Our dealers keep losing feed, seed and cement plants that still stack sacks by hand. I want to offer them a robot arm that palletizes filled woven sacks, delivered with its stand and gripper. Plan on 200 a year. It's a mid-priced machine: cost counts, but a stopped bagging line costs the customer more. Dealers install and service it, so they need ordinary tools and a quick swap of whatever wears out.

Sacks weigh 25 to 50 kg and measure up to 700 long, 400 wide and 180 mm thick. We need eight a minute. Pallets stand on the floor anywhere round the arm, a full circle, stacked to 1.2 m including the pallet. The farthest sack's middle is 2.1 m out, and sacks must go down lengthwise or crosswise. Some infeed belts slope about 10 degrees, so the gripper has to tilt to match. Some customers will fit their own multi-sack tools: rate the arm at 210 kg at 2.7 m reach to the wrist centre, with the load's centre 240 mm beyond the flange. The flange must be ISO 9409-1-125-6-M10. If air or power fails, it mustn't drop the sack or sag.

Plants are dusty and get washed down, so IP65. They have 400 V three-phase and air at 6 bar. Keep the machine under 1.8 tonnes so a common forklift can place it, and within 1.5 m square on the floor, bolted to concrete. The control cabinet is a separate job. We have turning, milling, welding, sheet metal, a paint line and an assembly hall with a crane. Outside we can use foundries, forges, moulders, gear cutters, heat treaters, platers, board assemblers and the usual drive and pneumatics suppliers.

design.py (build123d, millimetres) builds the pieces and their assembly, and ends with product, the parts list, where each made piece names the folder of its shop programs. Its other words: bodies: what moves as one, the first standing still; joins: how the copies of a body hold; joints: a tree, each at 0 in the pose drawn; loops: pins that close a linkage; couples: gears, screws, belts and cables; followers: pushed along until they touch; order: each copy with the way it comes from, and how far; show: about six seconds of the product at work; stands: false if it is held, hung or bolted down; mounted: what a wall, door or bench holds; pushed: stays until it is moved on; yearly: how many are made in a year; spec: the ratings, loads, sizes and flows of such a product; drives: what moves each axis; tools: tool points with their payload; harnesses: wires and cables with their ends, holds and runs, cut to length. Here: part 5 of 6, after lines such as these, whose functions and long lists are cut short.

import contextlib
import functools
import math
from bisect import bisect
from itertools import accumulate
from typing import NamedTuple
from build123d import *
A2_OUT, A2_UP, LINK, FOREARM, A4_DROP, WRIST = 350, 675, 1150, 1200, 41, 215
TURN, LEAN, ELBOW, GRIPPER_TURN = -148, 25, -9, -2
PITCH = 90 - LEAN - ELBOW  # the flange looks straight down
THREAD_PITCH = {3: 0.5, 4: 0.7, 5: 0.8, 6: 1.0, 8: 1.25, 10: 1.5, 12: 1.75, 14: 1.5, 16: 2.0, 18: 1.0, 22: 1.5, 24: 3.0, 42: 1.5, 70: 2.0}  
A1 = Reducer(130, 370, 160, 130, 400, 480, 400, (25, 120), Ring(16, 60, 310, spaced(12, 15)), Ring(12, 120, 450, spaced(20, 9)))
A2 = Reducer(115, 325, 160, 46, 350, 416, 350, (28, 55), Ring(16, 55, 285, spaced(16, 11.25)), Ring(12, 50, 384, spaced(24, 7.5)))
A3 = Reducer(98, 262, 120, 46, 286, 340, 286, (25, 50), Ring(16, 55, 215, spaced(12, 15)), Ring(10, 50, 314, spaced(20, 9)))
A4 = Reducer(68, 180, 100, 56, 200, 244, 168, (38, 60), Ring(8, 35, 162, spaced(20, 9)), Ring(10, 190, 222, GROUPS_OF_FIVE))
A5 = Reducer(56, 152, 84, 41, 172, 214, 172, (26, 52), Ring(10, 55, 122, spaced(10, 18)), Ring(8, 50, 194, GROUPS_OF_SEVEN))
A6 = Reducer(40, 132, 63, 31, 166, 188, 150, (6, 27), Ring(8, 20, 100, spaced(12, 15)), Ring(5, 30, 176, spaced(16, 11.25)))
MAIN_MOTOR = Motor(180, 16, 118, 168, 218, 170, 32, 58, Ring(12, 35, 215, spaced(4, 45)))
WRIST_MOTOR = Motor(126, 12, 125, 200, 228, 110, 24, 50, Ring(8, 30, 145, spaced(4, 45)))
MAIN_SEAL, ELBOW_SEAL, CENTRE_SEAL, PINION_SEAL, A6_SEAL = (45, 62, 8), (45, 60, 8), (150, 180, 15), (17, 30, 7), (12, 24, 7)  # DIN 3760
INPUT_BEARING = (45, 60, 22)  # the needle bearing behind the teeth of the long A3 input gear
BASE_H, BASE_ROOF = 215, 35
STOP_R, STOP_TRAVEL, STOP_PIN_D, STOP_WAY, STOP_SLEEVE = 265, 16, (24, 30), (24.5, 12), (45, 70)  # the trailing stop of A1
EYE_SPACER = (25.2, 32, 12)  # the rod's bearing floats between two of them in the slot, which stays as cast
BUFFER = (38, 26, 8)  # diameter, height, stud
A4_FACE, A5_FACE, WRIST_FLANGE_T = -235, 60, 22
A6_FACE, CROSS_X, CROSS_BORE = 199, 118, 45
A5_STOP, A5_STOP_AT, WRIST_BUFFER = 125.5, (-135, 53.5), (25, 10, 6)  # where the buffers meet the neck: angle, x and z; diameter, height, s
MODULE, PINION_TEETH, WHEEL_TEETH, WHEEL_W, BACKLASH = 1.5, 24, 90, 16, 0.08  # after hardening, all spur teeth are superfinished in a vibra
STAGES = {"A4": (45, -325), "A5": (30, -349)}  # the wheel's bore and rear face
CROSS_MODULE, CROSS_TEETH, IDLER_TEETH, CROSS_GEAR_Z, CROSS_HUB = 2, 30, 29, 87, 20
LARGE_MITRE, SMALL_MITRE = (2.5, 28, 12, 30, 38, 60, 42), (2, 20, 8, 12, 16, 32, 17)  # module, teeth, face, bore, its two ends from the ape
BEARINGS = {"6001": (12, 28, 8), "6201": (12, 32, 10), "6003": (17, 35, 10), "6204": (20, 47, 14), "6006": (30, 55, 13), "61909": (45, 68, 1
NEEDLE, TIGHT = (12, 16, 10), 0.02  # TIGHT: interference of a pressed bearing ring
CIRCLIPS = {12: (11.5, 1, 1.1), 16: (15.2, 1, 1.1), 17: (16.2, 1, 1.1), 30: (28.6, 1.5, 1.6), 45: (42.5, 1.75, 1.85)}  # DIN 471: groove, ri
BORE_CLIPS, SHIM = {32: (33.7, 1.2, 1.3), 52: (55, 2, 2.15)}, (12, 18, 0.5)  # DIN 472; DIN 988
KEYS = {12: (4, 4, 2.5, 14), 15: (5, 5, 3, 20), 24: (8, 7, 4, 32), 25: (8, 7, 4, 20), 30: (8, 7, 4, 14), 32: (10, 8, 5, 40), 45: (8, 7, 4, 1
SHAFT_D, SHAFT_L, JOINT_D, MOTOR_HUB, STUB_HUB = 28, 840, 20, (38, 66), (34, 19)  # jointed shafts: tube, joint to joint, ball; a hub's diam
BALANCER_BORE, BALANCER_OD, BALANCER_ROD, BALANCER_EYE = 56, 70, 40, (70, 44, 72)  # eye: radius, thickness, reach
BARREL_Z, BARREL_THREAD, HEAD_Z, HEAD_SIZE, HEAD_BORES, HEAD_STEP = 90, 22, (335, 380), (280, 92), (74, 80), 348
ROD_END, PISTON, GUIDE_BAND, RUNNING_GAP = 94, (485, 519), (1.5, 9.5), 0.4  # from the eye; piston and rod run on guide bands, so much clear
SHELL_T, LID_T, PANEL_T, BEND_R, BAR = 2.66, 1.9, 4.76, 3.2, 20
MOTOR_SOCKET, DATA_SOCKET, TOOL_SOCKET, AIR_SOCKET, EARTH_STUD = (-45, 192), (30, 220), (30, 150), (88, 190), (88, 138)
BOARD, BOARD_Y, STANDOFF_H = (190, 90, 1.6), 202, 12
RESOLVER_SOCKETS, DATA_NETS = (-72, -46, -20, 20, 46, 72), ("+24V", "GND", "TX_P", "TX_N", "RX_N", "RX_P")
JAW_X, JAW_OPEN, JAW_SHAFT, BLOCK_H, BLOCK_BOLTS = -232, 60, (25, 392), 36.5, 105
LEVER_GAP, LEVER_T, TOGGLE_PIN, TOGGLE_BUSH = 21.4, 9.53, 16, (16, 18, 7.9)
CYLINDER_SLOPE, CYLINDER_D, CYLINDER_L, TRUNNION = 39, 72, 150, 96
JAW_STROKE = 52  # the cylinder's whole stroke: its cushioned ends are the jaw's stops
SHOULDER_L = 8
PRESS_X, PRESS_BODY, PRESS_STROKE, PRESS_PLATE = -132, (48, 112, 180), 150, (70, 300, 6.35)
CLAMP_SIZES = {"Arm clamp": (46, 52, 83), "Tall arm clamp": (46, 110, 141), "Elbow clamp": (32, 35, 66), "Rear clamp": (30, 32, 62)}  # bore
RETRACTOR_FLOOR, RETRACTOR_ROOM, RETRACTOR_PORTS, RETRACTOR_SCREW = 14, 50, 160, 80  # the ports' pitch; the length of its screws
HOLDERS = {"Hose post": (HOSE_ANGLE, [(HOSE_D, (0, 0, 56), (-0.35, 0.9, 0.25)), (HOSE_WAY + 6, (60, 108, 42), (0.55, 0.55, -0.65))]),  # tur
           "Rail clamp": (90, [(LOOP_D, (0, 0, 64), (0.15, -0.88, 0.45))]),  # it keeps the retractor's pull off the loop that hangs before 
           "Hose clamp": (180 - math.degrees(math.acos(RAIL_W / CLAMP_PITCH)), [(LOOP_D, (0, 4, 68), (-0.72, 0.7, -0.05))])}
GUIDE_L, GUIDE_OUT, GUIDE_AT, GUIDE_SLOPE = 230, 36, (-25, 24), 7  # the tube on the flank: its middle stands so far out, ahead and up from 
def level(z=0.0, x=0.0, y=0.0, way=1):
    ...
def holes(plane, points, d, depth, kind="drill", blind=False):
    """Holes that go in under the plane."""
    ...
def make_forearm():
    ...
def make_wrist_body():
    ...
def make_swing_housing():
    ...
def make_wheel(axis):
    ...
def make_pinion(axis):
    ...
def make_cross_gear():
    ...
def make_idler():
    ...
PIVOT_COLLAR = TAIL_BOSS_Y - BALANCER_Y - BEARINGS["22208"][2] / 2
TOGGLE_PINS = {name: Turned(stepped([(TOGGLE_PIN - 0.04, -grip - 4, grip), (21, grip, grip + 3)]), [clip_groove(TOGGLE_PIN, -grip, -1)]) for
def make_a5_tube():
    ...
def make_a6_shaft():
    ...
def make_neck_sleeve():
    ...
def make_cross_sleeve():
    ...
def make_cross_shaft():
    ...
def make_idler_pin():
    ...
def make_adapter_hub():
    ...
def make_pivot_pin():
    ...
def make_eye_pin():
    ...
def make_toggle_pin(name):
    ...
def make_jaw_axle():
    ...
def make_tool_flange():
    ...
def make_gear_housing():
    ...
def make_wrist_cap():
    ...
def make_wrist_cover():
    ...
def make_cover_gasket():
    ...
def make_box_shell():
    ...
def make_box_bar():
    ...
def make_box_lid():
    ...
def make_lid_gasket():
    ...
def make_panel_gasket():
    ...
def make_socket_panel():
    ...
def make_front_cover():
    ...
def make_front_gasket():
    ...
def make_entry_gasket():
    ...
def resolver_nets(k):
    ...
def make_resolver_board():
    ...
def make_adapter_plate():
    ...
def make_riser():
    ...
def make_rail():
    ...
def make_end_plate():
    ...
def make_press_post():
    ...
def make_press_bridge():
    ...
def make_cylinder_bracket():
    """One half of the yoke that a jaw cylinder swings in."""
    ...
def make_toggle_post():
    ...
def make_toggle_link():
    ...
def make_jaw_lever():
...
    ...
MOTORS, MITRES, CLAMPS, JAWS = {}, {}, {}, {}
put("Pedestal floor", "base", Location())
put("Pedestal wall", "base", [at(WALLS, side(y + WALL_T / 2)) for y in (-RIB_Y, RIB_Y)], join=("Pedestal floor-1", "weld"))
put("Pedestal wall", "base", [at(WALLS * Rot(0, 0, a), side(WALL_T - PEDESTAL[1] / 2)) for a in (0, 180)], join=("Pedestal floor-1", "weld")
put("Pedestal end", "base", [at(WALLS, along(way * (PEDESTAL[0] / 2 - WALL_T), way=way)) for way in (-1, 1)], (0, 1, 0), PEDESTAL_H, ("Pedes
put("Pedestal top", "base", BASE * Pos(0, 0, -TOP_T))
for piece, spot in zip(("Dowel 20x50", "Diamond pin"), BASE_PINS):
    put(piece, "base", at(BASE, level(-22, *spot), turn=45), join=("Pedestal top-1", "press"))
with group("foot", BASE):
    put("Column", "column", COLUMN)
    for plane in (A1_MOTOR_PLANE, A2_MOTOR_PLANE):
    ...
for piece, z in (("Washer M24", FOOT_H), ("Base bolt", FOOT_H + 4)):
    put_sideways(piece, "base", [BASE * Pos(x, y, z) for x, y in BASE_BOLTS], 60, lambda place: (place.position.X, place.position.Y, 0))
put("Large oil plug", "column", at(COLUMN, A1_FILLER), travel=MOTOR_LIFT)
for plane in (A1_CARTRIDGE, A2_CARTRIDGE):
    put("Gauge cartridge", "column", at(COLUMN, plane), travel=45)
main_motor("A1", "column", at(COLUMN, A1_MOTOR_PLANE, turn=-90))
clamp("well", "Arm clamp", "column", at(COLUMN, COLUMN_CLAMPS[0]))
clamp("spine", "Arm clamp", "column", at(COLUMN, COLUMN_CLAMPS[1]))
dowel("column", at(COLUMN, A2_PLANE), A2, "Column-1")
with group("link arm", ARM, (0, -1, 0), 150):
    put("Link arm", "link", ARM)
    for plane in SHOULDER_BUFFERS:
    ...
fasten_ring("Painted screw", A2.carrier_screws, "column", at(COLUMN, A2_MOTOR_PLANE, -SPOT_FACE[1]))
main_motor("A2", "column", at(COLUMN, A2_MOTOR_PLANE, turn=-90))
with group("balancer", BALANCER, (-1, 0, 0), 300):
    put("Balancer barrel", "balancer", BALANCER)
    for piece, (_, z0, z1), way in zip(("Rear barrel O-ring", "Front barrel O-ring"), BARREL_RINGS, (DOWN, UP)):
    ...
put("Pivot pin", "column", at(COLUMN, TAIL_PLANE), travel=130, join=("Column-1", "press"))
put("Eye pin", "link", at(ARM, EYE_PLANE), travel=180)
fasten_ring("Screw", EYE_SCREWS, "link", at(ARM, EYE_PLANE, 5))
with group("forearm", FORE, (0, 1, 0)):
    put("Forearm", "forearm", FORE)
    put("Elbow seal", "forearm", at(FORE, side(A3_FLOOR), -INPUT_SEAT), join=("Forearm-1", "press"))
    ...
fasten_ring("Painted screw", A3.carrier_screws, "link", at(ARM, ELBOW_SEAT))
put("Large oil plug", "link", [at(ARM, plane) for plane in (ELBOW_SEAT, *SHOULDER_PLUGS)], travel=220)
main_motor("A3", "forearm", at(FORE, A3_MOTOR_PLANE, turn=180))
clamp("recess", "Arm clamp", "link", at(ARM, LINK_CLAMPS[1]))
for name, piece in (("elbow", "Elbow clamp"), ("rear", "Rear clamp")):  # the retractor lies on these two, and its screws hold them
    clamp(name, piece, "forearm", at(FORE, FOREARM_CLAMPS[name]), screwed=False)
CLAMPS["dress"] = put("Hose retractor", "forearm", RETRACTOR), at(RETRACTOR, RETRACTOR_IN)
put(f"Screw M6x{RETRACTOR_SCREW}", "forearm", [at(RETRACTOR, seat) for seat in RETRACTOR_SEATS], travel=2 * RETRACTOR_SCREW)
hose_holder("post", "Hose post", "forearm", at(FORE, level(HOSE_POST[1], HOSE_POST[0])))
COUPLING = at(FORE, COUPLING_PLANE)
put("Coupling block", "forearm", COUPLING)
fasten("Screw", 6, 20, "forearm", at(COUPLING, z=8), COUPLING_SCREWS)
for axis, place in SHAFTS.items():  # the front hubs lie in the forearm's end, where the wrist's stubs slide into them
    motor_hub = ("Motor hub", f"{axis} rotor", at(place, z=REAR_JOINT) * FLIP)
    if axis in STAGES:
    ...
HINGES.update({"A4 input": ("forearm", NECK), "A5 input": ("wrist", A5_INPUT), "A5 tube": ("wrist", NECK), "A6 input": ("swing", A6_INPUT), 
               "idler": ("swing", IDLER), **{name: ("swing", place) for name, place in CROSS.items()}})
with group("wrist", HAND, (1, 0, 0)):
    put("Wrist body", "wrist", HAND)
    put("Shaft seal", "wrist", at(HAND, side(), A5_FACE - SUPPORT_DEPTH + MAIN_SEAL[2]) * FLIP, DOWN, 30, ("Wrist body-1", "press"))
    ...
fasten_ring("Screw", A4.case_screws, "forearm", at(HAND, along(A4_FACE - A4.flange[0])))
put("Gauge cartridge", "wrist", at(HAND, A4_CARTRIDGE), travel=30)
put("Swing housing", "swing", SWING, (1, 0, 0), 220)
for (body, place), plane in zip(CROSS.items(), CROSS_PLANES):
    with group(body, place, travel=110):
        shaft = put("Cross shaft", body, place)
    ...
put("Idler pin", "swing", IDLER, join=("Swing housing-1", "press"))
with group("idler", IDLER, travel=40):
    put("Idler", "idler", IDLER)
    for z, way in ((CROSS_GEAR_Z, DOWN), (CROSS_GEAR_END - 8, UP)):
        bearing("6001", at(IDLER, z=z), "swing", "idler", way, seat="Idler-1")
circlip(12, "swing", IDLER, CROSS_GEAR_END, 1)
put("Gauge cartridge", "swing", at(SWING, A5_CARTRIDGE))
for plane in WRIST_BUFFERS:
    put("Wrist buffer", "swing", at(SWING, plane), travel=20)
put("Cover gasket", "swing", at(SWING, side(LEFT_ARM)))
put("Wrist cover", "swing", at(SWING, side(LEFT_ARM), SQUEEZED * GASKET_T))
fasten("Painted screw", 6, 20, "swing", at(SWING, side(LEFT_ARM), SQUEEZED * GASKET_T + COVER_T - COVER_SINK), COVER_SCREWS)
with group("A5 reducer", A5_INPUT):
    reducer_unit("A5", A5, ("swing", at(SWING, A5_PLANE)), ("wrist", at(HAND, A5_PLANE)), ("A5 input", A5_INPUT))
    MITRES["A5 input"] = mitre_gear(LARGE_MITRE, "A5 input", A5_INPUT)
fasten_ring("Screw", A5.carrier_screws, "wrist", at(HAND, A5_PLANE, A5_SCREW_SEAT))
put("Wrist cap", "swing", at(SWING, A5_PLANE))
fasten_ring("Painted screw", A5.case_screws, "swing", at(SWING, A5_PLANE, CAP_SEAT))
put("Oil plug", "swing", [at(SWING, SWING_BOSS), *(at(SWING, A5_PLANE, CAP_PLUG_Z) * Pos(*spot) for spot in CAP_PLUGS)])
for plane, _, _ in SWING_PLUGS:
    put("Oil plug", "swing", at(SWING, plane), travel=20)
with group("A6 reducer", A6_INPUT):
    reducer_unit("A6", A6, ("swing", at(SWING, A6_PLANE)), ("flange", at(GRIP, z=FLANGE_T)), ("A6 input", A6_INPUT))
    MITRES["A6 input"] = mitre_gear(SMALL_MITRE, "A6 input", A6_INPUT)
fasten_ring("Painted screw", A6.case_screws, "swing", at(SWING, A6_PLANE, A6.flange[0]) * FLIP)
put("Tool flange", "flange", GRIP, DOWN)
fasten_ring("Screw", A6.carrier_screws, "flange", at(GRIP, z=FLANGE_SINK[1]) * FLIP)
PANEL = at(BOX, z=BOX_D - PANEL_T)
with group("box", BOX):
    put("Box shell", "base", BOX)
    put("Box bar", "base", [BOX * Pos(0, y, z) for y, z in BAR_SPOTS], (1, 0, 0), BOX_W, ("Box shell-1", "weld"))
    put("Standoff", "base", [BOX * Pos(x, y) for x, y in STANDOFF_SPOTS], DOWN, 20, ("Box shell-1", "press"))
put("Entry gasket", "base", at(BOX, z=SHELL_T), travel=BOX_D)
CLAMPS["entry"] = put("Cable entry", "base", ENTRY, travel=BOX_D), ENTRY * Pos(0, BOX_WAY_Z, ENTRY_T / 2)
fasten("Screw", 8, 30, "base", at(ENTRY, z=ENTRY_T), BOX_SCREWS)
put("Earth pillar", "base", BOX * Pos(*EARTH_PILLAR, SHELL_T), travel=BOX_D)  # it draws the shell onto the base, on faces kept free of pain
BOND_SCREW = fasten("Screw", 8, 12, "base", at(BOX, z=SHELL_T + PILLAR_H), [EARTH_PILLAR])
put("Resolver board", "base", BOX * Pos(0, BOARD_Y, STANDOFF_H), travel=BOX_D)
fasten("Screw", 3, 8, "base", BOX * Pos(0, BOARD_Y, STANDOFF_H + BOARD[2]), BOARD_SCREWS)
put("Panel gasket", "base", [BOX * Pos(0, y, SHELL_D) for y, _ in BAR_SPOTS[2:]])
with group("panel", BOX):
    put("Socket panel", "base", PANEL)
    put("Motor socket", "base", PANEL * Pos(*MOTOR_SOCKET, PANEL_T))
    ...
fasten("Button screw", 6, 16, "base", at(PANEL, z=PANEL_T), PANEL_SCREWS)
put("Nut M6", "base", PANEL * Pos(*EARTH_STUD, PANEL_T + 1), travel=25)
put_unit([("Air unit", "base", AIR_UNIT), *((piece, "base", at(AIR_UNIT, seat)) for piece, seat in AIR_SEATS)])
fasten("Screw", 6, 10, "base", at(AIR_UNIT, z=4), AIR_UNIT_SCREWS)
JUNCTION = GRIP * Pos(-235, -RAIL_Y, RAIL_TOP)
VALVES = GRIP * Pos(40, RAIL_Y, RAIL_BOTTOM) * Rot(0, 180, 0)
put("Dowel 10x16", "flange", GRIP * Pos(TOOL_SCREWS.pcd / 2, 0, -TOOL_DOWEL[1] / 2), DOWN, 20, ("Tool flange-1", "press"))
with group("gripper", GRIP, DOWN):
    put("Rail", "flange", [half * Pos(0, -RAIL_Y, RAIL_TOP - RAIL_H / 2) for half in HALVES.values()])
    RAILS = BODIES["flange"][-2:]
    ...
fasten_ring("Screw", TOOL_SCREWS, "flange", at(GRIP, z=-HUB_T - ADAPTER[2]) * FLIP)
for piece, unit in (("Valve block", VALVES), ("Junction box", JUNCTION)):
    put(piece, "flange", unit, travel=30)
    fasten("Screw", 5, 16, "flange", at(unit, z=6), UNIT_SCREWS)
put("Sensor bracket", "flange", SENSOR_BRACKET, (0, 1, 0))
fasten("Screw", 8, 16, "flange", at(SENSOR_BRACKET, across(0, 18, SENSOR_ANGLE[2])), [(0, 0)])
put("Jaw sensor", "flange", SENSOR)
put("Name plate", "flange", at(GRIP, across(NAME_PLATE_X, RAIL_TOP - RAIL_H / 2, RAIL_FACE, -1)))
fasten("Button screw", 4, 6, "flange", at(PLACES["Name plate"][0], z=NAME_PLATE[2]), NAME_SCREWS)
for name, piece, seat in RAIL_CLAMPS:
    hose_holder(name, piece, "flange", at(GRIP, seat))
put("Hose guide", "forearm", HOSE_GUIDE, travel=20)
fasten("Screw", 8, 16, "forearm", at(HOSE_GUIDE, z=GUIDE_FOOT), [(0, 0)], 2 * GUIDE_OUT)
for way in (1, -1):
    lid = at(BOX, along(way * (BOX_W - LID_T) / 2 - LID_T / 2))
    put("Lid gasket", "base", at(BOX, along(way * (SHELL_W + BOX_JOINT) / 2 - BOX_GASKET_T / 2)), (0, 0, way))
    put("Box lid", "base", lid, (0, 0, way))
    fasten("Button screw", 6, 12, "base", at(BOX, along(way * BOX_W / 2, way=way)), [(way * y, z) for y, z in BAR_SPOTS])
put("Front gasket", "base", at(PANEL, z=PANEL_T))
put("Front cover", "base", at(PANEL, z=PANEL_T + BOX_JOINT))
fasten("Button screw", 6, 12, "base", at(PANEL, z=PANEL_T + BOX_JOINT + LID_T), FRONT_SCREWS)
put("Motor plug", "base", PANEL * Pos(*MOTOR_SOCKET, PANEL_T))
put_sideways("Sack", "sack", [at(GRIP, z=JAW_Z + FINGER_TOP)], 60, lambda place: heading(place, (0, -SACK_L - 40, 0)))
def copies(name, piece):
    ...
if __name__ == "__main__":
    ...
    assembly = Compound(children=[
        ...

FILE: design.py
        PLACES["Bearing 22205 inner ring"][0] * make_bearing_ring("22205", inner=True),  # Bearing 22205 inner ring-1
        PLACES["Bearing 22205 outer ring"][0] * make_bearing_ring("22205", inner=False),  # Bearing 22205 outer ring-1
        PLACES["Bore circlip 52"][0] * make_bore_clip(52),  # Bore circlip 52-1
        *copies("Eye spacer", make_bush(*EYE_SPACER)),  # Eye spacer
        *copies("Filling valve", make_test_coupling()),  # Filling valve
        PLACES["Pressure gauge"][0] * make_gauge(),  # Pressure gauge-1
        *copies("Accumulator", make_accumulator()),  # Accumulator
        PLACES["Pivot pin"][0] * make_pivot_pin(),  # Pivot pin-1
        PLACES["Eye pin"][0] * make_eye_pin(),  # Eye pin-1
        *copies("Screw M6x16", make_cap_screw(6, 16)),  # Screw M6x16
        PLACES["Forearm"][0] * make_forearm(),  # Forearm-1
        PLACES["Elbow seal"][0] * make_shaft_seal(*ELBOW_SEAL),  # Elbow seal-1
        PLACES["Input bearing"][0] * make_bush(INPUT_BEARING[0] + 0.04, *INPUT_BEARING[1:]),  # Input bearing-1
        *copies("Oil plug", make_screw_plug()),  # Oil plug
        *copies("Dowel 8x20", make_dowel(8, 20)),  # Dowel 8x20
        PLACES["A3 reducer case"][0] * make_case(A3),  # A3 reducer case-1
        PLACES["A3 reducer carrier"][0] * make_carrier(A3),  # A3 reducer carrier-1
        PLACES["A3 O-ring"][0] * make_o_ring(O_RINGS["A3 O-ring"]),  # A3 O-ring-1
        PLACES["A3 face O-ring"][0] * make_o_ring(O_RINGS["A3 face O-ring"]),  # A3 face O-ring-1
        *copies("Painted screw M10x50", make_cap_screw(10, 50)),  # Painted screw M10x50
        PLACES["A3 reducer input"][0] * make_input_gear("A3"),  # A3 reducer input-1
        PLACES["Elbow clamp"][0] * make_clamp(*CLAMP_SIZES["Elbow clamp"]),  # Elbow clamp-1
        PLACES["Rear clamp"][0] * make_clamp(*CLAMP_SIZES["Rear clamp"]),  # Rear clamp-1
        PLACES["Hose retractor"][0] * make_retractor(),  # Hose retractor-1
        *copies("Screw M6x80", make_cap_screw(6, RETRACTOR_SCREW)),  # Screw M6x80
        PLACES["Hose post"][0] * make_hose_holder(*HOLDERS["Hose post"]),  # Hose post-1
        PLACES["Coupling block"][0] * make_coupling_block(),  # Coupling block-1
        *copies("Motor hub", make_shaft_hub(WRIST_MOTOR.shaft)),  # Motor hub
        *copies("Shaft tube", make_shaft_tube()),  # Shaft tube
        *copies("Pinion hub", make_shaft_hub(15)),  # Pinion hub
        *copies("Wrist motor stator", make_stator(WRIST_MOTOR)),  # Wrist motor stator
        *copies("Wrist motor rotor", make_rotor(WRIST_MOTOR)),  # Wrist motor rotor
        *copies("Wrist motor brake", make_brake(WRIST_MOTOR)),  # Wrist motor brake
        *copies("Wrist motor resolver", make_resolver(WRIST_MOTOR)),  # Wrist motor resolver
        PLACES["A6 hub"][0] * make_shaft_hub(12),  # A6 hub-1
        PLACES["Wrist body"][0] * make_wrist_body(),  # Wrist body-1
        PLACES["Bearing 61909 inner ring"][0] * make_bearing_ring("61909", inner=True),  # Bearing 61909 inner ring-1
        PLACES["Bearing 61909 outer ring"][0] * make_bearing_ring("61909", inner=False),  # Bearing 61909 outer ring-1
        PLACES["A5 tube"][0] * make_a5_tube(),  # A5 tube-1
        PLACES["Neck sleeve"][0] * make_neck_sleeve(),  # Neck sleeve-1
        *copies("Bearing 6006 inner ring", make_bearing_ring("6006", inner=True)),  # Bearing 6006 inner ring
        *copies("Bearing 6006 outer ring", make_bearing_ring("6006", inner=False)),  # Bearing 6006 outer ring
        *copies("Circlip 30", make_circlip(30)),  # Circlip 30
        *copies("Key for 30", make_key(30)),  # Key for 30
        *copies("Large mitre gear", make_mitre_gear(LARGE_MITRE)),  # Large mitre gear
        *copies("Needle bearing", make_bush(*NEEDLE)),  # Needle bearing
        PLACES["A6 shaft"][0] * make_a6_shaft(),  # A6 shaft-1
        *copies("Circlip 12", make_circlip(12)),  # Circlip 12
        *copies("Key for 12", make_key(12)),  # Key for 12
        *copies("Small mitre gear", make_mitre_gear(SMALL_MITRE)),  # Small mitre gear
        *copies("Screw M5x16", make_cap_screw(5, 16)),  # Screw M5x16
        PLACES["A4 reducer case"][0] * make_case(A4),  # A4 reducer case-1
        PLACES["A4 reducer carrier"][0] * make_carrier(A4),  # A4 reducer carrier-1
        PLACES["A4 reducer input"][0] * make_a4_input(),  # A4 reducer input-1
        PLACES["A4 face O-ring"][0] * make_o_ring(O_RINGS["A4 face O-ring"]),  # A4 face O-ring-1
        *copies("Painted screw M8x35", make_cap_screw(8, 35)),  # Painted screw M8x35
        PLACES["A4 wheel"][0] * make_wheel("A4"),  # A4 wheel-1
        PLACES["Circlip 45"][0] * make_circlip(45),  # Circlip 45-1
        PLACES["A5 wheel"][0] * make_wheel("A5"),  # A5 wheel-1
        PLACES["Gear housing"][0] * make_gear_housing(),  # Gear housing-1
        PLACES["A4 pinion"][0] * make_pinion("A4"),  # A4 pinion-1
        *copies("Bearing 6204 inner ring", make_bearing_ring("6204", inner=True)),  # Bearing 6204 inner ring
        *copies("Bearing 6204 outer ring", make_bearing_ring("6204", inner=False)),  # Bearing 6204 outer ring
        *copies("Pinion seal", make_shaft_seal(*PINION_SEAL)),  # Pinion seal
        *copies("Bearing 6003 inner ring", make_bearing_ring("6003", inner=True)),  # Bearing 6003 inner ring
        *copies("Bearing 6003 outer ring", make_bearing_ring("6003", inner=False)),  # Bearing 6003 outer ring
        *copies("Circlip 17", make_circlip(17)),  # Circlip 17
        *copies("Key for 15", make_key(15)),  # Key for 15
        PLACES["A5 pinion"][0] * make_pinion("A5"),  # A5 pinion-1
        PLACES["A6 shaft seal"][0] * make_shaft_seal(*A6_SEAL),  # A6 shaft seal-1
        *copies("Shim", make_bush(*SHIM)),  # Shim
        *copies("Bearing 6201 inner ring", make_bearing_ring("6201", inner=True)),  # Bearing 6201 inner ring
        *copies("Bearing 6201 outer ring", make_bearing_ring("6201", inner=False)),  # Bearing 6201 outer ring
        PLACES["Bore circlip 32"][0] * make_bore_clip(32),  # Bore circlip 32-1
        *copies("Screw M10x190", make_cap_screw(10, 190)),  # Screw M10x190
        PLACES["Swing housing"][0] * make_swing_housing(),  # Swing housing-1
        *copies("Cross shaft", make_cross_shaft()),  # Cross shaft
        *copies("Cross sleeve", make_cross_sleeve()),  # Cross sleeve
        *copies("Sleeve O-ring", make_o_ring(O_RINGS["Sleeve O-ring"])),  # Sleeve O-ring
        *copies("Cross gear", make_cross_gear()),  # Cross gear
        PLACES["Idler pin"][0] * make_idler_pin(),  # Idler pin-1
        PLACES["Idler"][0] * make_idler(),  # Idler-1
        *copies("Bearing 6001 inner ring", make_bearing_ring("6001", inner=True)),  # Bearing 6001 inner ring
        *copies("Bearing 6001 outer ring", make_bearing_ring("6001", inner=False)),  # Bearing 6001 outer ring
        *copies("Wrist buffer", make_buffer(*WRIST_BUFFER)),  # Wrist buffer
        PLACES["Cover gasket"][0] * make_cover_gasket(),  # Cover gasket-1
        PLACES["Wrist cover"][0] * make_wrist_cover(),  # Wrist cover-1
        *copies("Painted screw M6x20", make_cap_screw(6, 20)),  # Painted screw M6x20
        PLACES["A5 reducer case"][0] * make_case(A5),  # A5 reducer case-1
        PLACES["A5 reducer carrier"][0] * make_carrier(A5),  # A5 reducer carrier-1
        PLACES["A5 reducer input"][0] * make_mitre_input(A5, LARGE_MITRE, A5_FACE),  # A5 reducer input-1
        PLACES["A5 face O-ring"][0] * make_o_ring(O_RINGS["A5 face O-ring"]),  # A5 face O-ring-1
        *copies("Screw M10x55", make_cap_screw(10, 55)),  # Screw M10x55
        PLACES["Wrist cap"][0] * make_wrist_cap(),  # Wrist cap-1
        *copies("Painted screw M8x50", make_cap_screw(8, 50)),  # Painted screw M8x50
        PLACES["A6 reducer case"][0] * make_case(A6),  # A6 reducer case-1
        PLACES["A6 reducer carrier"][0] * make_carrier(A6),  # A6 reducer carrier-1
        PLACES["A6 reducer input"][0] * make_mitre_input(A6, SMALL_MITRE, A6_FACE - A6.length - CROSS_X),  # A6 reducer input-1
        PLACES["A6 O-ring"][0] * make_o_ring(O_RINGS["A6 O-ring"]),  # A6 O-ring-1
        *copies("Painted screw M5x30", make_cap_screw(5, 30)),  # Painted screw M5x30
        PLACES["Tool flange"][0] * make_tool_flange(),  # Tool flange-1
        *copies("Screw M8x20", make_cap_screw(8, 20)),  # Screw M8x20
        PLACES["Box shell"][0] * make_box_shell(),  # Box shell-1
        *copies("Box bar", make_box_bar()),  # Box bar
        *copies("Standoff", make_bush(3, 4.2, STANDOFF_H)),  # Standoff
        PLACES["Entry gasket"][0] * make_entry_gasket(),  # Entry gasket-1
        PLACES["Cable entry"][0] * make_cable_entry(),  # Cable entry-1
        PLACES["Earth pillar"][0] * make_earth_pillar(),  # Earth pillar-1
        PLACES["Screw M8x12"][0] * make_cap_screw(8, 12),  # Screw M8x12-1
        PLACES["Resolver board"][0] * make_resolver_board(),  # Resolver board-1
        *copies("Screw M3x8", make_cap_screw(3, 8)),  # Screw M3x8
        *copies("Panel gasket", make_panel_gasket()),  # Panel gasket
        PLACES["Socket panel"][0] * make_socket_panel(),  # Socket panel-1
        PLACES["Motor socket"][0] * make_motor_socket(),  # Motor socket-1
        *copies("Screw M4x8", make_cap_screw(4, 8)),  # Screw M4x8
        PLACES["Data socket"][0] * make_panel_socket(),  # Data socket-1
        PLACES["Tool socket"][0] * make_panel_socket(),  # Tool socket-1
        PLACES["Air bulkhead"][0] * make_panel_socket(),  # Air bulkhead-1
        *copies("Button screw M6x16", make_button_screw(6, 16)),  # Button screw M6x16
        PLACES["Nut M6"][0] * make_nut_m6(),  # Nut M6-1
        PLACES["Motor plug"][0] * make_motor_plug(),  # Motor plug-1
        PLACES["Air unit"][0] * make_air_unit(),  # Air unit-1
        PLACES["Filter bowl"][0] * make_air_bowl(True),  # Filter bowl-1
        PLACES["Oiler bowl"][0] * make_air_bowl(False),  # Oiler bowl-1
        PLACES["Air gauge"][0] * make_air_gauge(),  # Air gauge-1
        PLACES["Sight dome"][0] * make_sight_dome(),  # Sight dome-1
        *copies("Air fitting", make_air_fitting()),  # Air fitting
        *copies("Screw M6x10", make_cap_screw(6, 10)),  # Screw M6x10
        PLACES["Dowel 10x16"][0] * make_dowel(10, 16),  # Dowel 10x16-1
        *copies("Rail", make_rail()),  # Rail
        *copies("Slot nut M8", make_slot_nut(8)),  # Slot nut M8
        *copies("Slot nut M5", make_slot_nut(5)),  # Slot nut M5
        *copies("Slot nut M6", make_slot_nut(6)),  # Slot nut M6
        *copies("Rail cap", make_rail_cap()),  # Rail cap
        *copies("End plate", make_end_plate()),  # End plate
        *copies("Cylinder bracket", make_cylinder_bracket()),  # Cylinder bracket
        *copies("Screw M8x16", make_cap_screw(8, 16)),  # Screw M8x16
        *copies("Press post", make_press_post()),  # Press post
        *copies("Press cylinder", make_press_cylinder()),  # Press cylinder
        *copies("Press piston", make_press_piston()),  # Press piston
        *copies("Press bridge", make_press_bridge()),  # Press bridge
        *copies("Screw M8x90", make_cap_screw(8, 90)),  # Screw M8x90
        *copies("Press plate", make_press_plate()),  # Press plate
        *copies("Jaw axle", make_jaw_axle()),  # Jaw axle
        *copies("Jaw lever", make_jaw_lever()),  # Jaw lever
        *copies("Pillow block", make_pillow_block()),  # Pillow block
        *copies("Pillow block ring", make_block_ring()),  # Pillow block ring
        *copies("Key for 25", make_key(25)),  # Key for 25
        *copies("Jaw arm", make_jaw_arm()),  # Jaw arm
        *copies("Screw M6x25", make_cap_screw(6, 25)),  # Screw M6x25
        *copies("Finger carrier", make_finger_carrier()),  # Finger carrier
        *copies("Button screw M6x25", make_button_screw(6, 25)),  # Button screw M6x25
        *copies("Finger", make_finger()),  # Finger
        *copies("Thick washer", make_bush(8.4, 21, 4)),  # Thick washer
        *copies("Screw M8x40", make_cap_screw(8, 40)),  # Screw M8x40
        *copies("Jaw cylinder", make_jaw_cylinder()),  # Jaw cylinder
        *copies("Jaw piston", make_jaw_piston()),  # Jaw piston
        *copies("Jaw rod end", make_rod_end(16, 21, 38, 64, 16)),  # Jaw rod end
        *copies("Toggle link", make_toggle_link()),  # Toggle link
        *copies("Toggle bush", make_bush(*TOGGLE_BUSH)),  # Toggle bush
        *copies("Knee pin", make_toggle_pin("Knee pin")),  # Knee pin
        *copies("Circlip 16", make_circlip(16)),  # Circlip 16
        *copies("Toggle spacer", make_bush(16.2, 22, 6)),  # Toggle spacer
        *copies("Toggle post", make_toggle_post()),  # Toggle post
        *copies("Anchor pin", make_toggle_pin("Anchor pin")),  # Anchor pin
        *copies("Screw M8x25", make_cap_screw(8, 25)),  # Screw M8x25
        *copies("Shoulder screw", make_shoulder_screw()),  # Shoulder screw
        *copies("Lever pin", make_toggle_pin("Lever pin")),  # Lever pin
        *copies("Riser", make_riser()),  # Riser
        PLACES["Adapter plate"][0] * make_adapter_plate(),  # Adapter plate-1
        *copies("Button screw M8x55", make_button_screw(8, 55)),  # Button screw M8x55
        PLACES["Adapter hub"][0] * make_adapter_hub(),  # Adapter hub-1
        PLACES["Valve block"][0] * make_valve_block(),  # Valve block-1
        PLACES["Junction box"][0] * make_junction_box(),  # Junction box-1
        PLACES["Sensor bracket"][0] * make_sensor_bracket(),  # Sensor bracket-1
        PLACES["Jaw sensor"][0] * make_jaw_sensor(),  # Jaw sensor-1
        PLACES["Name plate"][0] * make_name_plate(),  # Name plate-1
        *copies("Button screw M4x6", make_button_screw(4, 6)),  # Button screw M4x6
        PLACES["Rail clamp"][0] * make_hose_holder(*HOLDERS["Rail clamp"]),  # Rail clamp-1
        PLACES["Hose clamp"][0] * make_hose_holder(*HOLDERS["Hose clamp"]),  # Hose clamp-1
        PLACES["Hose guide"][0] * make_hose_guide(),  # Hose guide-1
        *copies("Lid gasket", make_lid_gasket()),  # Lid gasket
        *copies("Box lid", make_box_lid()),  # Box lid
        *copies("Button screw M6x12", make_button_screw(6, 12)),  # Button screw M6x12
        PLACES["Front gasket"][0] * make_front_gasket(),  # Front gasket-1
        PLACES["Front cover"][0] * make_front_cover(),  # Front cover-1
        PLACES["Sack"][0] * make_sack(),  # Sack-1
    ])


ORANGE, BLACK, PALE = "#e8500f paint", "#1d1d1f paint", "#d8d9d2 paint"
STEEL, ZINC, ALUMINIUM, DARK = "bright steel", "zinc steel", "anodised aluminium", "black plastic"
MADE = {("ductile iron", BLACK): ["Base"], ("ductile iron", ORANGE): ["Column", "Link arm", "Wrist body", "Swing housing"],
        ("aluminium A356", ORANGE): ["Forearm", "Gear housing", "Wrist cap", "Wrist cover"],
        ("case-hardening steel 16MnCr5", STEEL): [*(f"{axis} {gear}" for axis in STAGES for gear in ("pinion", "wheel")), "Cross gear", "Idler"],
        ("alloy steel 42CrMo4", STEEL): ["A5 tube", "A6 shaft", "Cross shaft", "Idler pin"], ("alloy steel 42CrMo4", "blackened steel"): ["Tool flange"],
        ("alloy steel 42CrMo4", ZINC): ["Pivot pin", "Eye pin", "Stop pin", *TOGGLE_PINS], ("alloy steel 42CrMo4", "chrome"): ["Piston rod"],
        ("steel C45", STEEL): ["Neck sleeve", "Cross sleeve"], ("steel C45", BLACK): ["Balancer gland", "Rod eye"],
        ("structural steel S355", BLACK): ["Balancer barrel", "Balancer head", "Balancer cap", "Balancer eye", "Pivot cover", "Stop plate"],
        ("structural steel S355", ZINC): ["Jaw axle", "Jaw lever", "Toggle link", "Cylinder bracket"],
        ("mild steel S235", PALE): ["Pedestal floor", "Pedestal wall", "Pedestal end", "Pedestal top"], ("mild steel S235", BLACK): ["Box shell", "Box bar", "Box lid", "Socket panel", "Front cover"],
        ("aluminium 6061-T6", ALUMINIUM): ["Adapter hub", "Adapter plate", "Riser", "End plate", "Finger carrier", "Toggle post", "Press post", "Press bridge", "Press plate", "Name plate"],
        ("aluminium 6063-T6", ALUMINIUM): ["Rail", "Sensor bracket"], ("stainless steel 304", "stainless steel"): ["Jaw arm", "Finger"],
        ("rubber NBR", "black rubber"): ["Cover gasket", "Lid gasket", "Panel gasket", "Front gasket", "Entry gasket"], ("FR4", "green plastic"): ["Resolver board"]}
PIECES = {name: {"folder": name.lower().replace(" ", "_"), "material": material, "finish": finish} for (material, finish), names in MADE.items() for name in names}
for name, male, d, start, finish in (("Balancer barrel", True, BALANCER_OD, [0, 0, BARREL_Z], [0, 0, BARREL_Z + BARREL_THREAD]), ("Piston rod", True, 24, [0, 0, -ROD_END], [0, 0, 36 - ROD_END]),
                                     ("Balancer cap", False, BALANCER_OD, [0, 0, BARREL_Z], [0, 0, BARREL_Z + BARREL_THREAD]), ("Rod eye", False, 24, [-ROD_END, 0, 0], [41 - ROD_END, 0, 0])):
    PIECES[name]["threads"] = [{"male": male, "d": d, "pitch": THREAD_PITCH[d], "from": start, "to": finish}]


def buy(name, bought, finish=None, grams=None, material="steel", taps=(), stud=None):
    """taps: the unit's holes; stud: its male thread as (diameter, z from, z to)."""
    threads = [{"male": False, "d": h.d, "pitch": THREAD_PITCH[h.d], "from": list(h.at), "to": list(h.at + h.along * h.depth)} for h in taps if h.kind == "tap"]
    if stud:
        threads.append({"male": True, "d": stud[0], "pitch": THREAD_PITCH[stud[0]], "from": [0, 0, stud[1]], "to": [0, 0, stud[2]]})
    entry = {"bought": bought, "finish": finish, "grams": grams, "material": grams and material, "threads": threads}
    PIECES[name] = {word: value for word, value in entry.items() if value}


# Axis: reducer, its ratio, kg of case and carrier, rated and peak N m, degrees a second. The torques are the reducers'; motor x ratio x 0.8 gives more on each axis.
# Torque and speed are each a limit, and don't come together: above 3000 rpm (wrist 4000) a motor's torque falls as its field is weakened.
# Stretched out with gripper and rated load, A2 bears 10000 N m, of which the balancer takes 5600
AXES = {"A1": (A1, 257, 58, 50, 4900, 12000, 123), "A2": (A2, 267, 22, 54, 5600, 14000, 115), "A3": (A3, 252, 13, 31, 5300, 11000, 112),
        "A4": (A4, 59, 5, 9, 1400, 3400, 179), "A5": (A5, 64, 4, 6.5, 1400, 3400, 172), "A6": (A6, 153, 2.8, 3.8, 800, 2000, 219)}
for axis, (reducer, ratio, case_kg, carrier_kg, rated, _, _) in AXES.items():
    unit = f"cycloidal reducer {ratio}:1, {rated} N m, {reducer.outer} across, with input gear, two angular-contact main bearings and lip seal"
    buy(f"{axis} reducer case", unit, ORANGE, 1000 * case_kg)
    buy(f"{axis} reducer carrier", unit, STEEL, 1000 * carrier_kg, taps=carrier_holes(reducer))
    buy(f"{axis} reducer input", unit, STEEL, {"A3": 2300, "A6": 260}.get(axis, 750))
for size, motor, rating, grams in (("Main", MAIN_MOTOR, "5.5 kW at 3000 rpm, 1.2 N m/A, stall 27 N m at 22.5 A, peak 70 N m at 58 A, up to 5300 rpm", (13000, 6000, 5500, 1500)),
                                   ("Wrist", WRIST_MOTOR, "2.5 kW at 4000 rpm, 0.9 N m/A, stall 9 N m at 10 A, peak 22 N m at 24 A, up to 7000 rpm", (6200, 2700, 2400, 700))):
    unit = f"AC servo motor 400 V, {rating}, with 24 V spring brake and resolver"
    for part, weight in zip(("stator", "rotor", "brake", "resolver"), grams):
        buy(f"{size} motor {part}", unit, STEEL if part == "rotor" else BLACK, weight, taps=rotor_holes(motor) * (part == "rotor"))
for name in PLACES:
    kind, _, size = name.rpartition(" ")
    if kind in ("Screw", "Painted screw", "Button screw") and size.startswith("M"):  # class 12.9 from reducers into iron, else 10.9 (the wrist's fifteen go 2.8 d into aluminium, at 30 kN); all set with a locking and sealing compound
        buy(name, f"{'ISO7380' if kind == 'Button screw' else 'ISO4762'} {size}", ORANGE if kind == "Painted screw" else ZINC)
    elif kind in ("Dowel", "Washer"):
        buy(name, f"{'ISO2338' if kind == 'Dowel' else 'ISO7089'} {size}")
    elif kind == "Circlip":
        PIECES[name] = {"bought": f"shaft circlip DIN 471 {size} x {CIRCLIPS[int(size)][1]}", "material": "spring steel", "finish": "blackened steel", "flexible": True}
    elif kind == "Bore circlip":
        PIECES[name] = {"bought": f"bore circlip DIN 472 {size} x {BORE_CLIPS[int(size)][1]}", "material": "spring steel", "finish": "blackened steel", "flexible": True}
    elif kind == "Key for":
        width, height, _, length = KEYS[int(size)]
        buy(name, f"round-ended feather key {width} x {height} x {length}, tempered steel 42CrMo4", STEEL, round(width * height * length / 140, 1))
    elif kind == "Slot nut":
        buy(name, f"T-slot nut for profile, slot 8, {size}, steel", ZINC, 11, taps=holes(level(1.2), [(0, 0)], int(size[1:]), 7.6, "tap"))

for name, (d, outer, width) in BEARINGS.items():  # C3: the larger clearance, for ball bearings with both rings pressed
    unit = {"6201": "shielded ball bearing 6201-2Z/C3", "6003": "shielded ball bearing 6003-2Z/C3", "6204": "ball bearing 6204/C3", "6006": "ball bearing 6006/C3",
            "61909": "sealed ball bearing 61909-2RS", "22205": "sealed spherical roller bearing 22205", "22208": "sealed spherical roller bearing 22208"}.get(name)
    for ring in ("inner", "outer"):
        buy(f"Bearing {name} {ring} ring", unit or f"BEARING {name}", STEEL, unit and round((outer ** 2 - d ** 2) * width / (800 if ring == "inner" else 320)))
for name, d in O_RINGS.items():  # all are static, squeezed 20%; 90 Shore A in the balancer
    PIECES[name] = {"bought": f"ORING {d}x3", "material": "rubber FKM", "finish": "black rubber"}
for name, sizes, grams in (("Shaft seal", MAIN_SEAL, 22), ("Elbow seal", ELBOW_SEAL, 20), ("Centre seal", CENTRE_SEAL, 190), ("Pinion seal", PINION_SEAL, 7), ("A6 shaft seal", A6_SEAL, 5)):
    buy(name, "rotary shaft seal {} x {} x {}, type A, FKM".format(*sizes), "black rubber", grams, "rubber FKM")
for name, unit in (("Piston seal", "piston U-ring seal 56 x 46 x 7 with back-up ring, 400 bar"), ("Rod seal", "rod U-ring seal 40 x 50 x 7 with back-up ring, 400 bar"), ("Rod wiper", "wiper seal 40 x 48 x 4")):
    buy(name, unit + ", polyurethane", "#1f5fae plastic", 5, "rubber PU")
for name, d in (("Piston guide band", BALANCER_BORE), ("Rod guide band", BALANCER_ROD)):
    PIECES[name] = {"bought": f"guide strip {GUIDE_BAND[1]} x {GUIDE_BAND[0]}, cut for {d} across, bronze-filled PTFE", "material": "PTFE", "finish": "#6b4a2b plastic", "grams": 6, "flexible": True}
for name, grams in (("Motor hub", 350), ("Shaft tube", 290), ("Pinion hub", 310), ("A6 hub", 330)):  # its tube whirls at 9900 rpm and runs at 6900 at most
    buy(name, f"balanced jointed shaft, {SHAFT_L} between two sealed constant-velocity ball joints, carbon tube {SHAFT_D}, keyed sliding hubs, 40 N m, 8000 rpm", "blackened steel", grams)
for name, (d, height, _) in CLAMP_SIZES.items():
    buy(name, f"split conduit clamp {d}, {height} high, polyamide", DARK, 2 * height + 20, "PA6")
buy("Hose retractor", "dress pack retraction unit for conduit 26, polyamide housing with lid, slider on a constant-force spring: 1100 mm of hose at 40 N", DARK, 4800, "PA6")
buy("Hose post", "dress pack post with a split gripping ring and a split sliding ring for conduit 26, aluminium", BLACK, 220, "aluminium")
for name, ring in (("Rail clamp", "joining ring for conduits 26 and 32"), ("Hose clamp", "gripping ring for conduit 32")):
    buy(name, f"dress pack post with a split {ring}, polyamide", DARK, 55, "PA6")
buy("Hose guide", f"split sliding guide for conduit 26, {GUIDE_L} long, with saddle, polyamide", DARK, 260, "PA6")
buy("Base bolt", "ISO4017 M24x55", "blackened steel")
buy("Nut M6", "ISO4032 M6")
buy("Standoff", f"STANDOFF M3x{STANDOFF_H}")
buy("Shoulder screw", f"shoulder screw 12 x {SHOULDER_L}, M10", "blackened steel", 30, stud=(10, -SHOULDER_L, -SHOULDER_L - 11))
buy("Filling valve", "filling and bleeding coupling M14 x 1.5 with check valve and cap, 630 bar", ZINC, 70, stud=(14, 0, -11))
buy("Drain plug", "magnetic oil plug DIN 908 M14 x 1.5 with seal", BLACK, 17, stud=(14, 0, -11))
buy("Gauge cartridge", "mastering gauge cartridge M10 with sprung pin and cap", STEEL, 20, stud=(10, 0, -11))
buy("Diamond pin", "diamond dowel pin 20 x 50, shank r6, hardened and ground", STEEL, 100)
buy("Dowel 12x24", "diamond dowel pin 12 x 24, shank r6, hardened and ground", STEEL, 18)  # the spigot centres a reducer; this pin only sets its angle
buy("Earth pillar", f"brass earth pillar M8 x {PILLAR_H}, male and female, with serrated face", "brass", 40, "brass", PILLAR_HOLE, (8, 0, -14))
buy("Oil plug", "magnetic oil plug DIN 908 M14 x 1.5 with seal", ORANGE, 17, stud=(14, 0, -11))
buy("Large oil plug", "magnetic oil plug DIN 908 M22 x 1.5 with seal", ORANGE, 42, stud=(22, 0, -11))
buy("Needle bearing", "needle bearing HK1210", STEEL, 5)
buy("Input bearing", "needle bearing NKS45, 45 x 60 x 22", STEEL, 145)
buy("Shim", "shim washer DIN 988, 12 x 18 x 0.5", STEEL, 0.6)
buy("Toggle bush", "wrapped bush 16 x 18 x 8, steel, lined with PTFE", "bronze", 3)
buy("Toggle spacer", "steel spacer ring 16.2 x 22 x 6", ZINC, 8)
buy("Eye spacer", "steel spacer ring {} x {} x {}".format(*EYE_SPACER), ZINC, 30)
buy("Rail cap", "end cap for profile 40 x 80", DARK, 10, "PA6")
buy("Stop sleeve", "polyurethane buffer sleeve 30 x 45 x 70, 92 Shore A", "black rubber", 75, "TPU")
buy("Wrist buffer", "polyurethane stop buffer 25 x 10 with M6 stud", "black rubber", 10, "TPU", stud=(WRIST_BUFFER[2], 0, -9))
buy("Coupling block", "feed-through block: two M12 sockets, 12 poles, and two push-in fittings for 8 mm hose", ORANGE, 300, "aluminium")
buy("Breather", "sintered bronze breather M8", "brass", 6, "brass", stud=(8, 0, -11))
buy("Pivot spacer", f"steel spacer sleeve 40.2 x 50 x {PIVOT_COLLAR}", ZINC, 100)
buy("Thick washer", "washer DIN 7349, 8.4 x 21 x 4", ZINC, 9)
buy("Buffer", "polyurethane stop buffer 38 x 26 with M8 stud", "#e8e2d0 plastic", 45, "TPU", stud=(BUFFER[2], 0, -12))
buy("Jaw rod end", "piston rod eye with spherical bearing, bore 16, female M16", ZINC, 210, taps=holes(level(-64, way=-1), [(0, 0)], 16, 25, "tap"))
buy("Accumulator", "diaphragm accumulator 0.95 l, 330 bar, nitrogen", BLACK, 5200, stud=(22, 0, 12))
buy("Pressure gauge", "pressure gauge 400 bar, M14 x 1.5", "stainless steel", 160, stud=(14, 0, -12))
for name, grams in (("Pillow block", 715), ("Pillow block ring", 86)):
    buy(name, "cast plummer block with sealed ball insert and concentric clamp collar, bore 25", STEEL if "ring" in name else "dark grey paint", grams)
buy("Jaw cylinder", f"round air cylinder 63 x {JAW_STROKE} with trunnion threads, adjustable end cushions, throttles and reed switch, 1870 N at 6 bar", "aluminium", 1150, "aluminium", CYLINDER_HOLES)
buy("Jaw piston", PIECES["Jaw cylinder"]["bought"], "chrome", 350, stud=(16, TRUNNION - 64, TRUNNION - 42))
buy("Press cylinder", f"guided air cylinder 32 x {PRESS_STROKE}, 483 N at 6 bar", "aluminium", 1900, "aluminium", PRESS_HOLES)
buy("Press piston", PIECES["Press cylinder"]["bought"], "blackened steel", 1100, taps=PRESS_FOOT_HOLES)
buy("Valve block", "valve block, two bistable 5/2 solenoid valves 24 V DC 1 W with pilot check valves and twin outlets", "aluminium", 620, "aluminium")
buy("Junction box", "sensor and valve junction box 24 V DC, four M8 ports", DARK, 140, "PA6")
buy("Jaw sensor", "inductive proximity switch M18 x 1, 24 V DC, PNP, range 8 mm", DARK, 60, "brass", stud=(18, 0, -16))  # set 3 off the open jaw's arm
for name, finish, grams, material in (("Air unit", "#2a2b2d paint", 620, "aluminium"), ("Filter bowl", "#a39a88 paint", 110, "aluminium"), ("Oiler bowl", "#a39a88 paint", 100, "aluminium"),
                                      ("Air gauge", "blackened steel", 60, "steel"), ("Sight dome", "clear", 4, "PC"), ("Air fitting", "nickel", 20, "brass")):
    buy(name, "air service unit, ports M14 x 1.5: filter, regulator 6 bar with gauge, lubricator, wall brackets and push-in fittings", finish, grams, material,
        AIR_UNIT_TAPS * (name == "Air unit"), AIR_STUDS.get(name))
for name, grams in (("Motor socket", 420), ("Motor plug", 600)):
    buy(name, "modular heavy-duty connector size 24B, 690 V, 12 poles of 40 A, 12 of 16 A and 12 of 10 A: bulkhead housing and latched hood", "#8c8c88 paint", grams, "aluminium")
for name, unit in (("Data socket", "panel socket M17, 8 poles"), ("Tool socket", "panel socket M17, 12 poles"), ("Air bulkhead", "push-in bulkhead fitting for 8 mm hose")):
    buy(name, unit, "nickel", 45, "brass", stud=(18, 0, -14))
buy("Large mitre gear", "hardened and ground mitre gear, module 2.5, 28 teeth, bore 30 with keyway", STEEL, 260)
buy("Small mitre gear", "hardened and ground mitre gear, module 2, 20 teeth, bore 12 with keyway", STEEL, 65)
PIECES["Sack"] = {"bought": "woven sack, filled, 25 kg", "material": "fabric", "finish": "#e9e7e4 cloth", "grams": 25000, "prop": True}
buy("Cable entry", "split cable entry frame IP66, aluminium, with a rubber insert that seals and grips each of 14 lines", "aluminium", 480, "aluminium")


def joint(name, on, moves, place, way, span=None, kind="hinge", **more):
    return {"name": name, "type": kind, "on": on, "moves": moves, "at": point(place), "axis": heading(place, way), **({"range": [round(v, 2) for v in span]} if span else {}), **more}


def geared(follows, drive, ratio, between, **more):
    return {"follows": follows, "drive": drive, "ratio": ratio, "between": between, **more}


X, Y = (1, 0, 0), (0, 1, 0)
A6_ANGLE = TURN - GRIPPER_TURN + 180
# The ranges are the bare arm's. The gripper turns all round with the wrist bent up to 90 degrees; beyond that it meets the forearm, and the cell's program keeps it off
# Just past their ranges A1 has its trailing stop, and A2, A3 and A5 their buffers
JOINTS = [joint("A1", "base", "column", at(BASE, z=BASE_H), UP, (-185 - TURN, 185 - TURN)),
          joint("A2", "column", "link", ARM, Y, (-50 - LEAN, 85 - LEAN)),
          joint("A3", "link", "forearm", FORE, Y, (-210 - ELBOW, 65 - ELBOW)),
          joint("A4", "forearm", "wrist", HAND, X, (-350, 350)),
          joint("A5", "wrist", "swing", HAND, Y, (-125 - PITCH, 125 - PITCH)),
          joint("A6", "swing", "flange", GRIP, DOWN, (-350 - A6_ANGLE, 350 - A6_ANGLE)),
          *(joint(body, on, body, place, UP) for body, (on, place) in HINGES.items()),
          joint("A1 stop", "base", "A1 stop", at(BASE, z=BASE_H), UP, (-STOP_TRAVEL, STOP_TRAVEL)),
          joint("balancer", "column", "balancer", BALANCER, Y, (-8, 21)),
          joint("balancer rod", "balancer", "balancer rod", ROD, UP, (-34, 182), "slide"),
          joint("sack", "flange", "sack", PLACES["Sack"][0], DOWN, (0, 150), "slide", loose=True, after={f"{hand} rod": JAW_STROKE for hand in JAWS})]
LOOPS = [{"between": ["balancer rod", "link"], "at": point(ROD), "axis": heading(ROD, Y)}]
# The wrist is a differential: the A5 train also turns with A4, and the A6 train with both. Each couple and "with" names one of its drives only
COUPLES = [*(geared(f"{axis} {part}", axis, -AXES[axis][1], [f"{axis} reducer input-1", f"{axis} reducer {'case' if axis in ('A2', 'A5') else 'carrier'}-1"], unit=True)
             for axis, part in zip(AXES, ["rotor"] * 3 + ["input"] * 3)),
           geared("A5 tube", "A5 input", -1, [MITRES["A5 tube"], MITRES["A5 input"]]),
           geared("second cross shaft", "A6 input", -1, [MITRES["second cross shaft"], MITRES["A6 input"]]),
           geared("idler", "second cross shaft", -CROSS_TEETH / IDLER_TEETH, ["Idler-1", "Cross gear-2"]),
           geared("first cross shaft", "idler", -IDLER_TEETH / CROSS_TEETH, ["Cross gear-1", "Idler-1"]),
           geared("A6 shaft", "first cross shaft", -1, [MITRES["A6 shaft"], MITRES["first cross shaft"]]),
           geared("A6 tube", "A6 shaft", 1, ["Shaft tube-3", "A6 hub-1"]), geared("A6 rotor", "A6 tube", 1, ["Motor hub-3", "Shaft tube-3"]),
           *(geared(f"{axis} rotor", shaft, -WHEEL_TEETH / PINION_TEETH, [f"{axis} pinion-1", f"{axis} wheel-1"]) for axis, shaft in zip(STAGES, ("A4 input", "A5 tube")))]
DRIVES = [{"joint": axis, "by": MOTORS[axis][1][:2], "rated": rated, "peak": peak, "speed": speed, "brake": True, **{"A5": {"with": "A4"}, "A6": {"with": "A5"}}.get(axis, {})}
          for axis, (*_, rated, peak, speed) in AXES.items()]
for hand, jaw in JAWS.items():
    JOINTS += [joint(f"{hand} cylinder", "flange", f"{hand} cylinder", jaw["cylinder"], Y, (-13, 1)),
               joint(f"{hand} rod", f"{hand} cylinder", f"{hand} rod", jaw["cylinder"], UP, (0, JAW_STROKE), "slide"),
               joint(f"{hand} upper links", "flange", f"{hand} upper links", jaw["anchor"], UP, (0, 71.5)),
               joint(f"{hand} jaw", "flange", f"{hand} jaw", jaw["pivot"], Y, (-0.2, JAW_OPEN + 0.4)),
               joint(f"{hand} lower links", f"{hand} jaw", f"{hand} lower links", jaw["pin"], UP, (-17, 19)),
               joint(f"{hand} press", "flange", f"{hand} press", jaw["press"], DOWN, (0, PRESS_STROKE), "slide")]
    LOOPS += [{"between": [f"{hand} rod", f"{hand} {links} links"], "at": point(jaw["knee"]), "axis": heading(jaw["knee"])} for links in ("upper", "lower")]
    DRIVES += [{"joint": f"{hand} rod", "by": jaw["ram"], "rated": 1260, "peak": 1680, "speed": 200}, {"joint": f"{hand} press", "by": jaw["presser"], "rated": 360, "peak": 483, "speed": 300}]

# Rails, all from the cabinet, which holds the amplifiers, the brake outputs and the stop circuit:
#   400 V three-phase, 22.5 A to A1-A3 and 10 A to A4-A6 (their stall currents), and 24 V, 1 A to each brake: motor socket, one cable to each motor
#   24 V, 0.3 A and RS-422: data socket to the resolver board, which makes 12, 5 and 3.3 V and has one screened cable to each resolver and winding thermistor
#   24 V, 0.5 A: tool socket to the coupling block, through the dress hose to the junction box, on to four valve coils, two reed switches and the jaw sensor
#   Air, 6 bar: service unit, bulkhead, coupling block, through the dress hose to the valve block, on to the four cylinders
COLOURS = "white brown green yellow grey pink blue red black".split()
TOOL_NETS = ["+24V", "0V", "JAWS_OPEN", "JAWS_SHUT", "PRESS_DOWN", "PRESS_UP", "LEFT_REED", "RIGHT_REED", "JAW_SENSOR"]


def end(copy, kind, place, **more):
    return {"on": copy, "by": kind, "at": point(place), "out": heading(place), "row": heading(place, X), **more}


def way(frame, *points):
    return [point(frame, *xyz) for xyz in points]


def cable(kind, d, start, finish, nets, amps=(0.1,) * 9, first=1, colours=COLOURS):
    return {"kind": kind, "d": d, "from": start, "to": finish, "cores": [[net, str(first + k), str(k + 1), colours[k], amps[k]] for k, net in enumerate(nets)]}


def hose(d, start="a", finish="b"):
    return {"kind": "blue PU hose", "d": d, "from": start, "to": finish}


def lead(name, length, a, b, via, content):
    return {"name": name, "ends": {"a": a, "b": b}, "runs": [["a", length, *via, "b"]], "cables": [content]}


def port(k, poles):
    return end("Junction box-1", f"M8 {poles}", at(JUNCTION, JUNCTION_PORTS[k]), keyed="by label")


def coupled(half):
    """The two ends on that half of the coupling block."""
    return {f"{line} {half}": end("Coupling block-1", kind, at(COUPLING, COUPLING_PORTS[f"{line} {half}"]), fitted_in_place=True, keyed="male and female")
            for line, kind in (("signals", "M12 12"), ("air", "fitting"))}


def holds(*names):
    return {name: {"by": CLAMPS[name][0], "at": point(CLAMPS[name][1]), "along": heading(CLAMPS[name][1])} for name in names}


def to_the_cell(y):
    """Where a cable leaves along the floor."""
    return {"by": "open", "at": [-900, y, 16], "out": [1, 0, 0]}


def run(start, finish, via=(), cover=None):
    via = [start, FREE[finish], *via, finish]
    return {"via": via, "cover": cover} if cover else via


# Free lengths, by the end or hold that a run leads to. The loop under the shoulder swings clear over the connection box; the wrist draws the dress hose out of the retractor
FREE = {"motors": 230, "signals": 195, "air": 240, "well": 1700, "spine": 790, "shoulder": 720, "recess": 1130, "elbow": 940, "rear": 475, "signals in": 265, "air in": 295,
        "signals out": 370, "air out": 400, "post": 520, "dress": 280, "rail": 2660, "tool": 585, "tail": 95, "junction": 190, "valves": 590,
        "J1": 200, "J2": 190, "J3": 185, "J4": 185, "J5": 190, "J6": 200, "J7": 200, "A1 power": 510, "A1 resolver": 475, "A2 power": 560, "A2 resolver": 535,
        "A3 power": 950, "A3 resolver": 865, "A4 power": 665, "A4 resolver": 660, "A5 power": 665, "A5 resolver": 660, "A6 power": 520, "A6 resolver": 505}
JAW_LEADS = {"left": (245, (535, 445), (175, 165)), "right": (715, (450, 390), (145, 135))}  # reed switch, jaw hoses, press hoses
INSIDE = {name: PANEL * Pos(*spot, PANEL_T - 14) * FLIP for name, spot in (("motors", MOTOR_SOCKET), ("data", DATA_SOCKET), ("signals", TOOL_SOCKET), ("air", AIR_SOCKET))}
BASE_LOOP = [(-240, -35, 72), (-110, -160, 46), (70, -175, 40), (185, -30, 40), (125, 135, 42), (-15, 135, 62), (-35, 40, 125), (0, 0, 240), (0, 0, 420)]  # loose lines, which A1 twists by 110 degrees a metre
STORE = [(x, y, RETRACTOR_Z + RETRACTOR_IN.origin.Z) for x, y in ((0, 88), (-260, 88), (-350, 0), (-260, -88), (0, -88), (290, -80))]  # the U in the retractor
FLANK = [(390, -55, 260), (470, 25, 215), (540, 108, 134), (610, 155, 40), (700, 158, -10), (950, 158, -28), (1060, 200, -65), (1125, 215, -170)]
OVER_THE_WELL = (-45, 40, 790)
ANGLED_PLUGS = {"A1": {"exit": list(UP)}, "A2": {"exit": heading(COLUMN * Rot(0, 0, 200), X), "row": heading(COLUMN * Rot(0, 0, 200), Y)}}
MOTOR_WAYS = {"A1": ("well", way(COLUMN, OVER_THE_WELL, (-140, 90, 780), (-222, 108, 680)), way(COLUMN, OVER_THE_WELL, (-140, 90, 700), (-226, 125, 620))),
              "A2": ("well", way(COLUMN, (5, 55, 780), (25, 100, 700), (100, 120, 625)), way(COLUMN, (10, 50, 770), (35, 95, 680), (130, 130, 580), (225, 185, 590))),
              "A3": ("rear", way(FORE, (-235, 70, 200), (-190, 220, 20), (-70, 258, -215), (80, 258, -235)), way(FORE, (-235, 70, 210), (-180, 250, 20), (-70, 298, -170), (50, 298, -185))),
              "A4": ("rear", way(FORE, (-300, -70, 170), (-480, -60, -20), (-520, -42, -130)), way(FORE, (-300, -80, 160), (-490, -88, -30), (-530, -88, -140))),
              "A5": ("rear", way(FORE, (-300, 80, 160), (-480, 88, -20), (-520, 88, -130)), way(FORE, (-300, 70, 170), (-490, 60, -30), (-530, 42, -140))),
              "A6": ("rear", way(FORE, (-450, -20, 230), (-510, -24, 185)), way(FORE, (-470, 20, 220), (-528, 24, 178)))}
ARM_HARNESS = {
    "name": "Arm", "after": "Hose guide-1",
    "ends": {"motors": end("Motor socket-1", "screw", INSIDE["motors"], pins={str(k + 1): point(INSIDE["motors"], 5 * (k % 6) - 12.5, 13 * (k // 6) - 32.5, 0) for k in range(36)}),
             "signals": end("Tool socket-1", "lead", INSIDE["signals"]), "air": end("Air bulkhead-1", "fitting", INSIDE["air"]),
             **coupled("in")},
    "holds": holds("entry", "well", "spine", "shoulder", "recess", "elbow", "rear"),
    "runs": [run("entry", "motors", cover="ties"), run("entry", "signals"), run("entry", "air"),
             run("entry", "well", way(BASE, *BASE_LOOP)),
             run("well", "spine", way(COLUMN, (-20, -30, 830), (-100, -115, 830), (-185, -132, 700), (-165, -128, 530)), "conduit 36"),
             run("spine", "shoulder", way(COLUMN, (120, -135, 450), (270, -160, 395), (350, -215, 405)) + way(ARM, (45, -265, -175)), "sleeve"),
             run("shoulder", "recess", way(ARM, (0, -260, LINK / 2)), "conduit 36"),
             run("recess", "elbow", way(ARM, (10, -361, LINK + 40), (110, -432, LINK + 170)) + way(FORE, (205, -282, 240)), "sleeve"),
             run("elbow", "rear", way(FORE, (150, 95, 215), (20, 60, 210)), "sleeve"),
             run("elbow", "signals in", way(FORE, (198, 125, 190))), run("elbow", "air in", way(FORE, (212, 130, 180)))],
    "cables": [cable("9x0.25 robot cable", 6.6, "signals", "signals in", TOOL_NETS), hose(8, "air", "air in")]}
DRESS_HARNESS = {  # it wears first, and is unplugged at the coupling block
    "name": "Dress", "after": "Front cover-1",
    "ends": {**coupled("out"), "junction": end("Junction box-1", "M12 12", at(JUNCTION, JUNCTION_PORTS[1]), fitted_in_place=True), "valves": end("Valve block-1", "fitting", at(VALVES, VALVE_INLET))},
    "holds": {**holds("post", "dress", "rail", "tool"), "mouth": {"at": point(FORE, 300, -50, 128), "along": heading(FORE, (0, -0.75, -0.66))},
              "tail": {"at": point(GRIP, -322, -203, -18), "along": heading(GRIP, (-0.52, 0.1, 0.85))}},
    "runs": [run("mouth", "signals out", way(FORE, (270, 90, 150), (170, 140, 175))), run("mouth", "air out", way(FORE, (280, 100, 145), (185, 145, 170))),
             run("mouth", "post", way(FORE, (315, -140, 75), (400, -190, 40), (480, -150, 80)), "conduit 26"),
             run("post", "dress", way(FORE, (420, 70, 215)), "conduit 26"),
             run("dress", "rail", way(FORE, *STORE, *FLANK), "conduit 26"),
             run("rail", "tool", way(GRIP, (170, -225, -140), (20, -230, -205), (-140, -220, -175)), "conduit 32"), run("tool", "tail", cover="conduit 32"),
             run("tail", "junction", way(GRIP, (-320, -180, 60), (-280, -145, 85))),
             run("tail", "valves", way(GRIP, (-325, -180, 35), (-270, -110, 25), (-190, -45, -25), (-120, 10, -38), (-70, 60, -110), (-70, 100, -172)))],
    "cables": [cable("9x0.25 robot cable", 6.6, "signals out", "junction", TOOL_NETS), hose(8, "air out", "valves")]}
for k, (axis, (hold, power_way, resolver_way)) in enumerate(MOTOR_WAYS.items(), 1):
    place, parts = MOTORS[axis]
    power, resolver = (at(place, plane) for plane in motor_sockets(MAIN_MOTOR if k < 4 else WRIST_MOTOR))
    ARM_HARNESS["ends"].update({f"{axis} power": end(parts[2], "M40 6" if k < 4 else "M23 6", power, fitted_in_place=True, keyed="by length and label", **ANGLED_PLUGS.get(axis, {})),
                                f"{axis} resolver": end(parts[3], "M17 8", resolver, fitted_in_place=True, keyed="by length and label"),
                                f"J{k}": {"board": "Resolver board-1", "ref": f"J{k}", "fitted_in_place": True, "keyed": "by label"}})
    ARM_HARNESS["runs"] += [run(hold, f"{axis} power", power_way), run(hold, f"{axis} resolver", resolver_way), run("entry", f"J{k}", way(BOX, (RESOLVER_SOCKETS[k - 1] / 2, 125, 80)))]
    kind, d, amps = ("6x6 screened robot cable 600 V", 14, 22.5) if k < 4 else ("6x1.5 screened robot cable 600 V", 9.5, 10)
    nets = [f"{axis}_{core}" for core in ("U", "V", "PE", "BRAKE+", "BRAKE-", "W")]
    ARM_HARNESS["cables"] += [cable(kind, d, "motors", f"{axis} power", nets, (amps, amps, 0, 1, 1, amps), 6 * k - 5, ("brown", "black", "green-yellow", "red 1 mm2", "blue 1 mm2", "grey")),
                              cable("8x0.14 screened twisted pair robot cable", 5.6, f"J{k}", f"{axis} resolver", resolver_nets(k))]
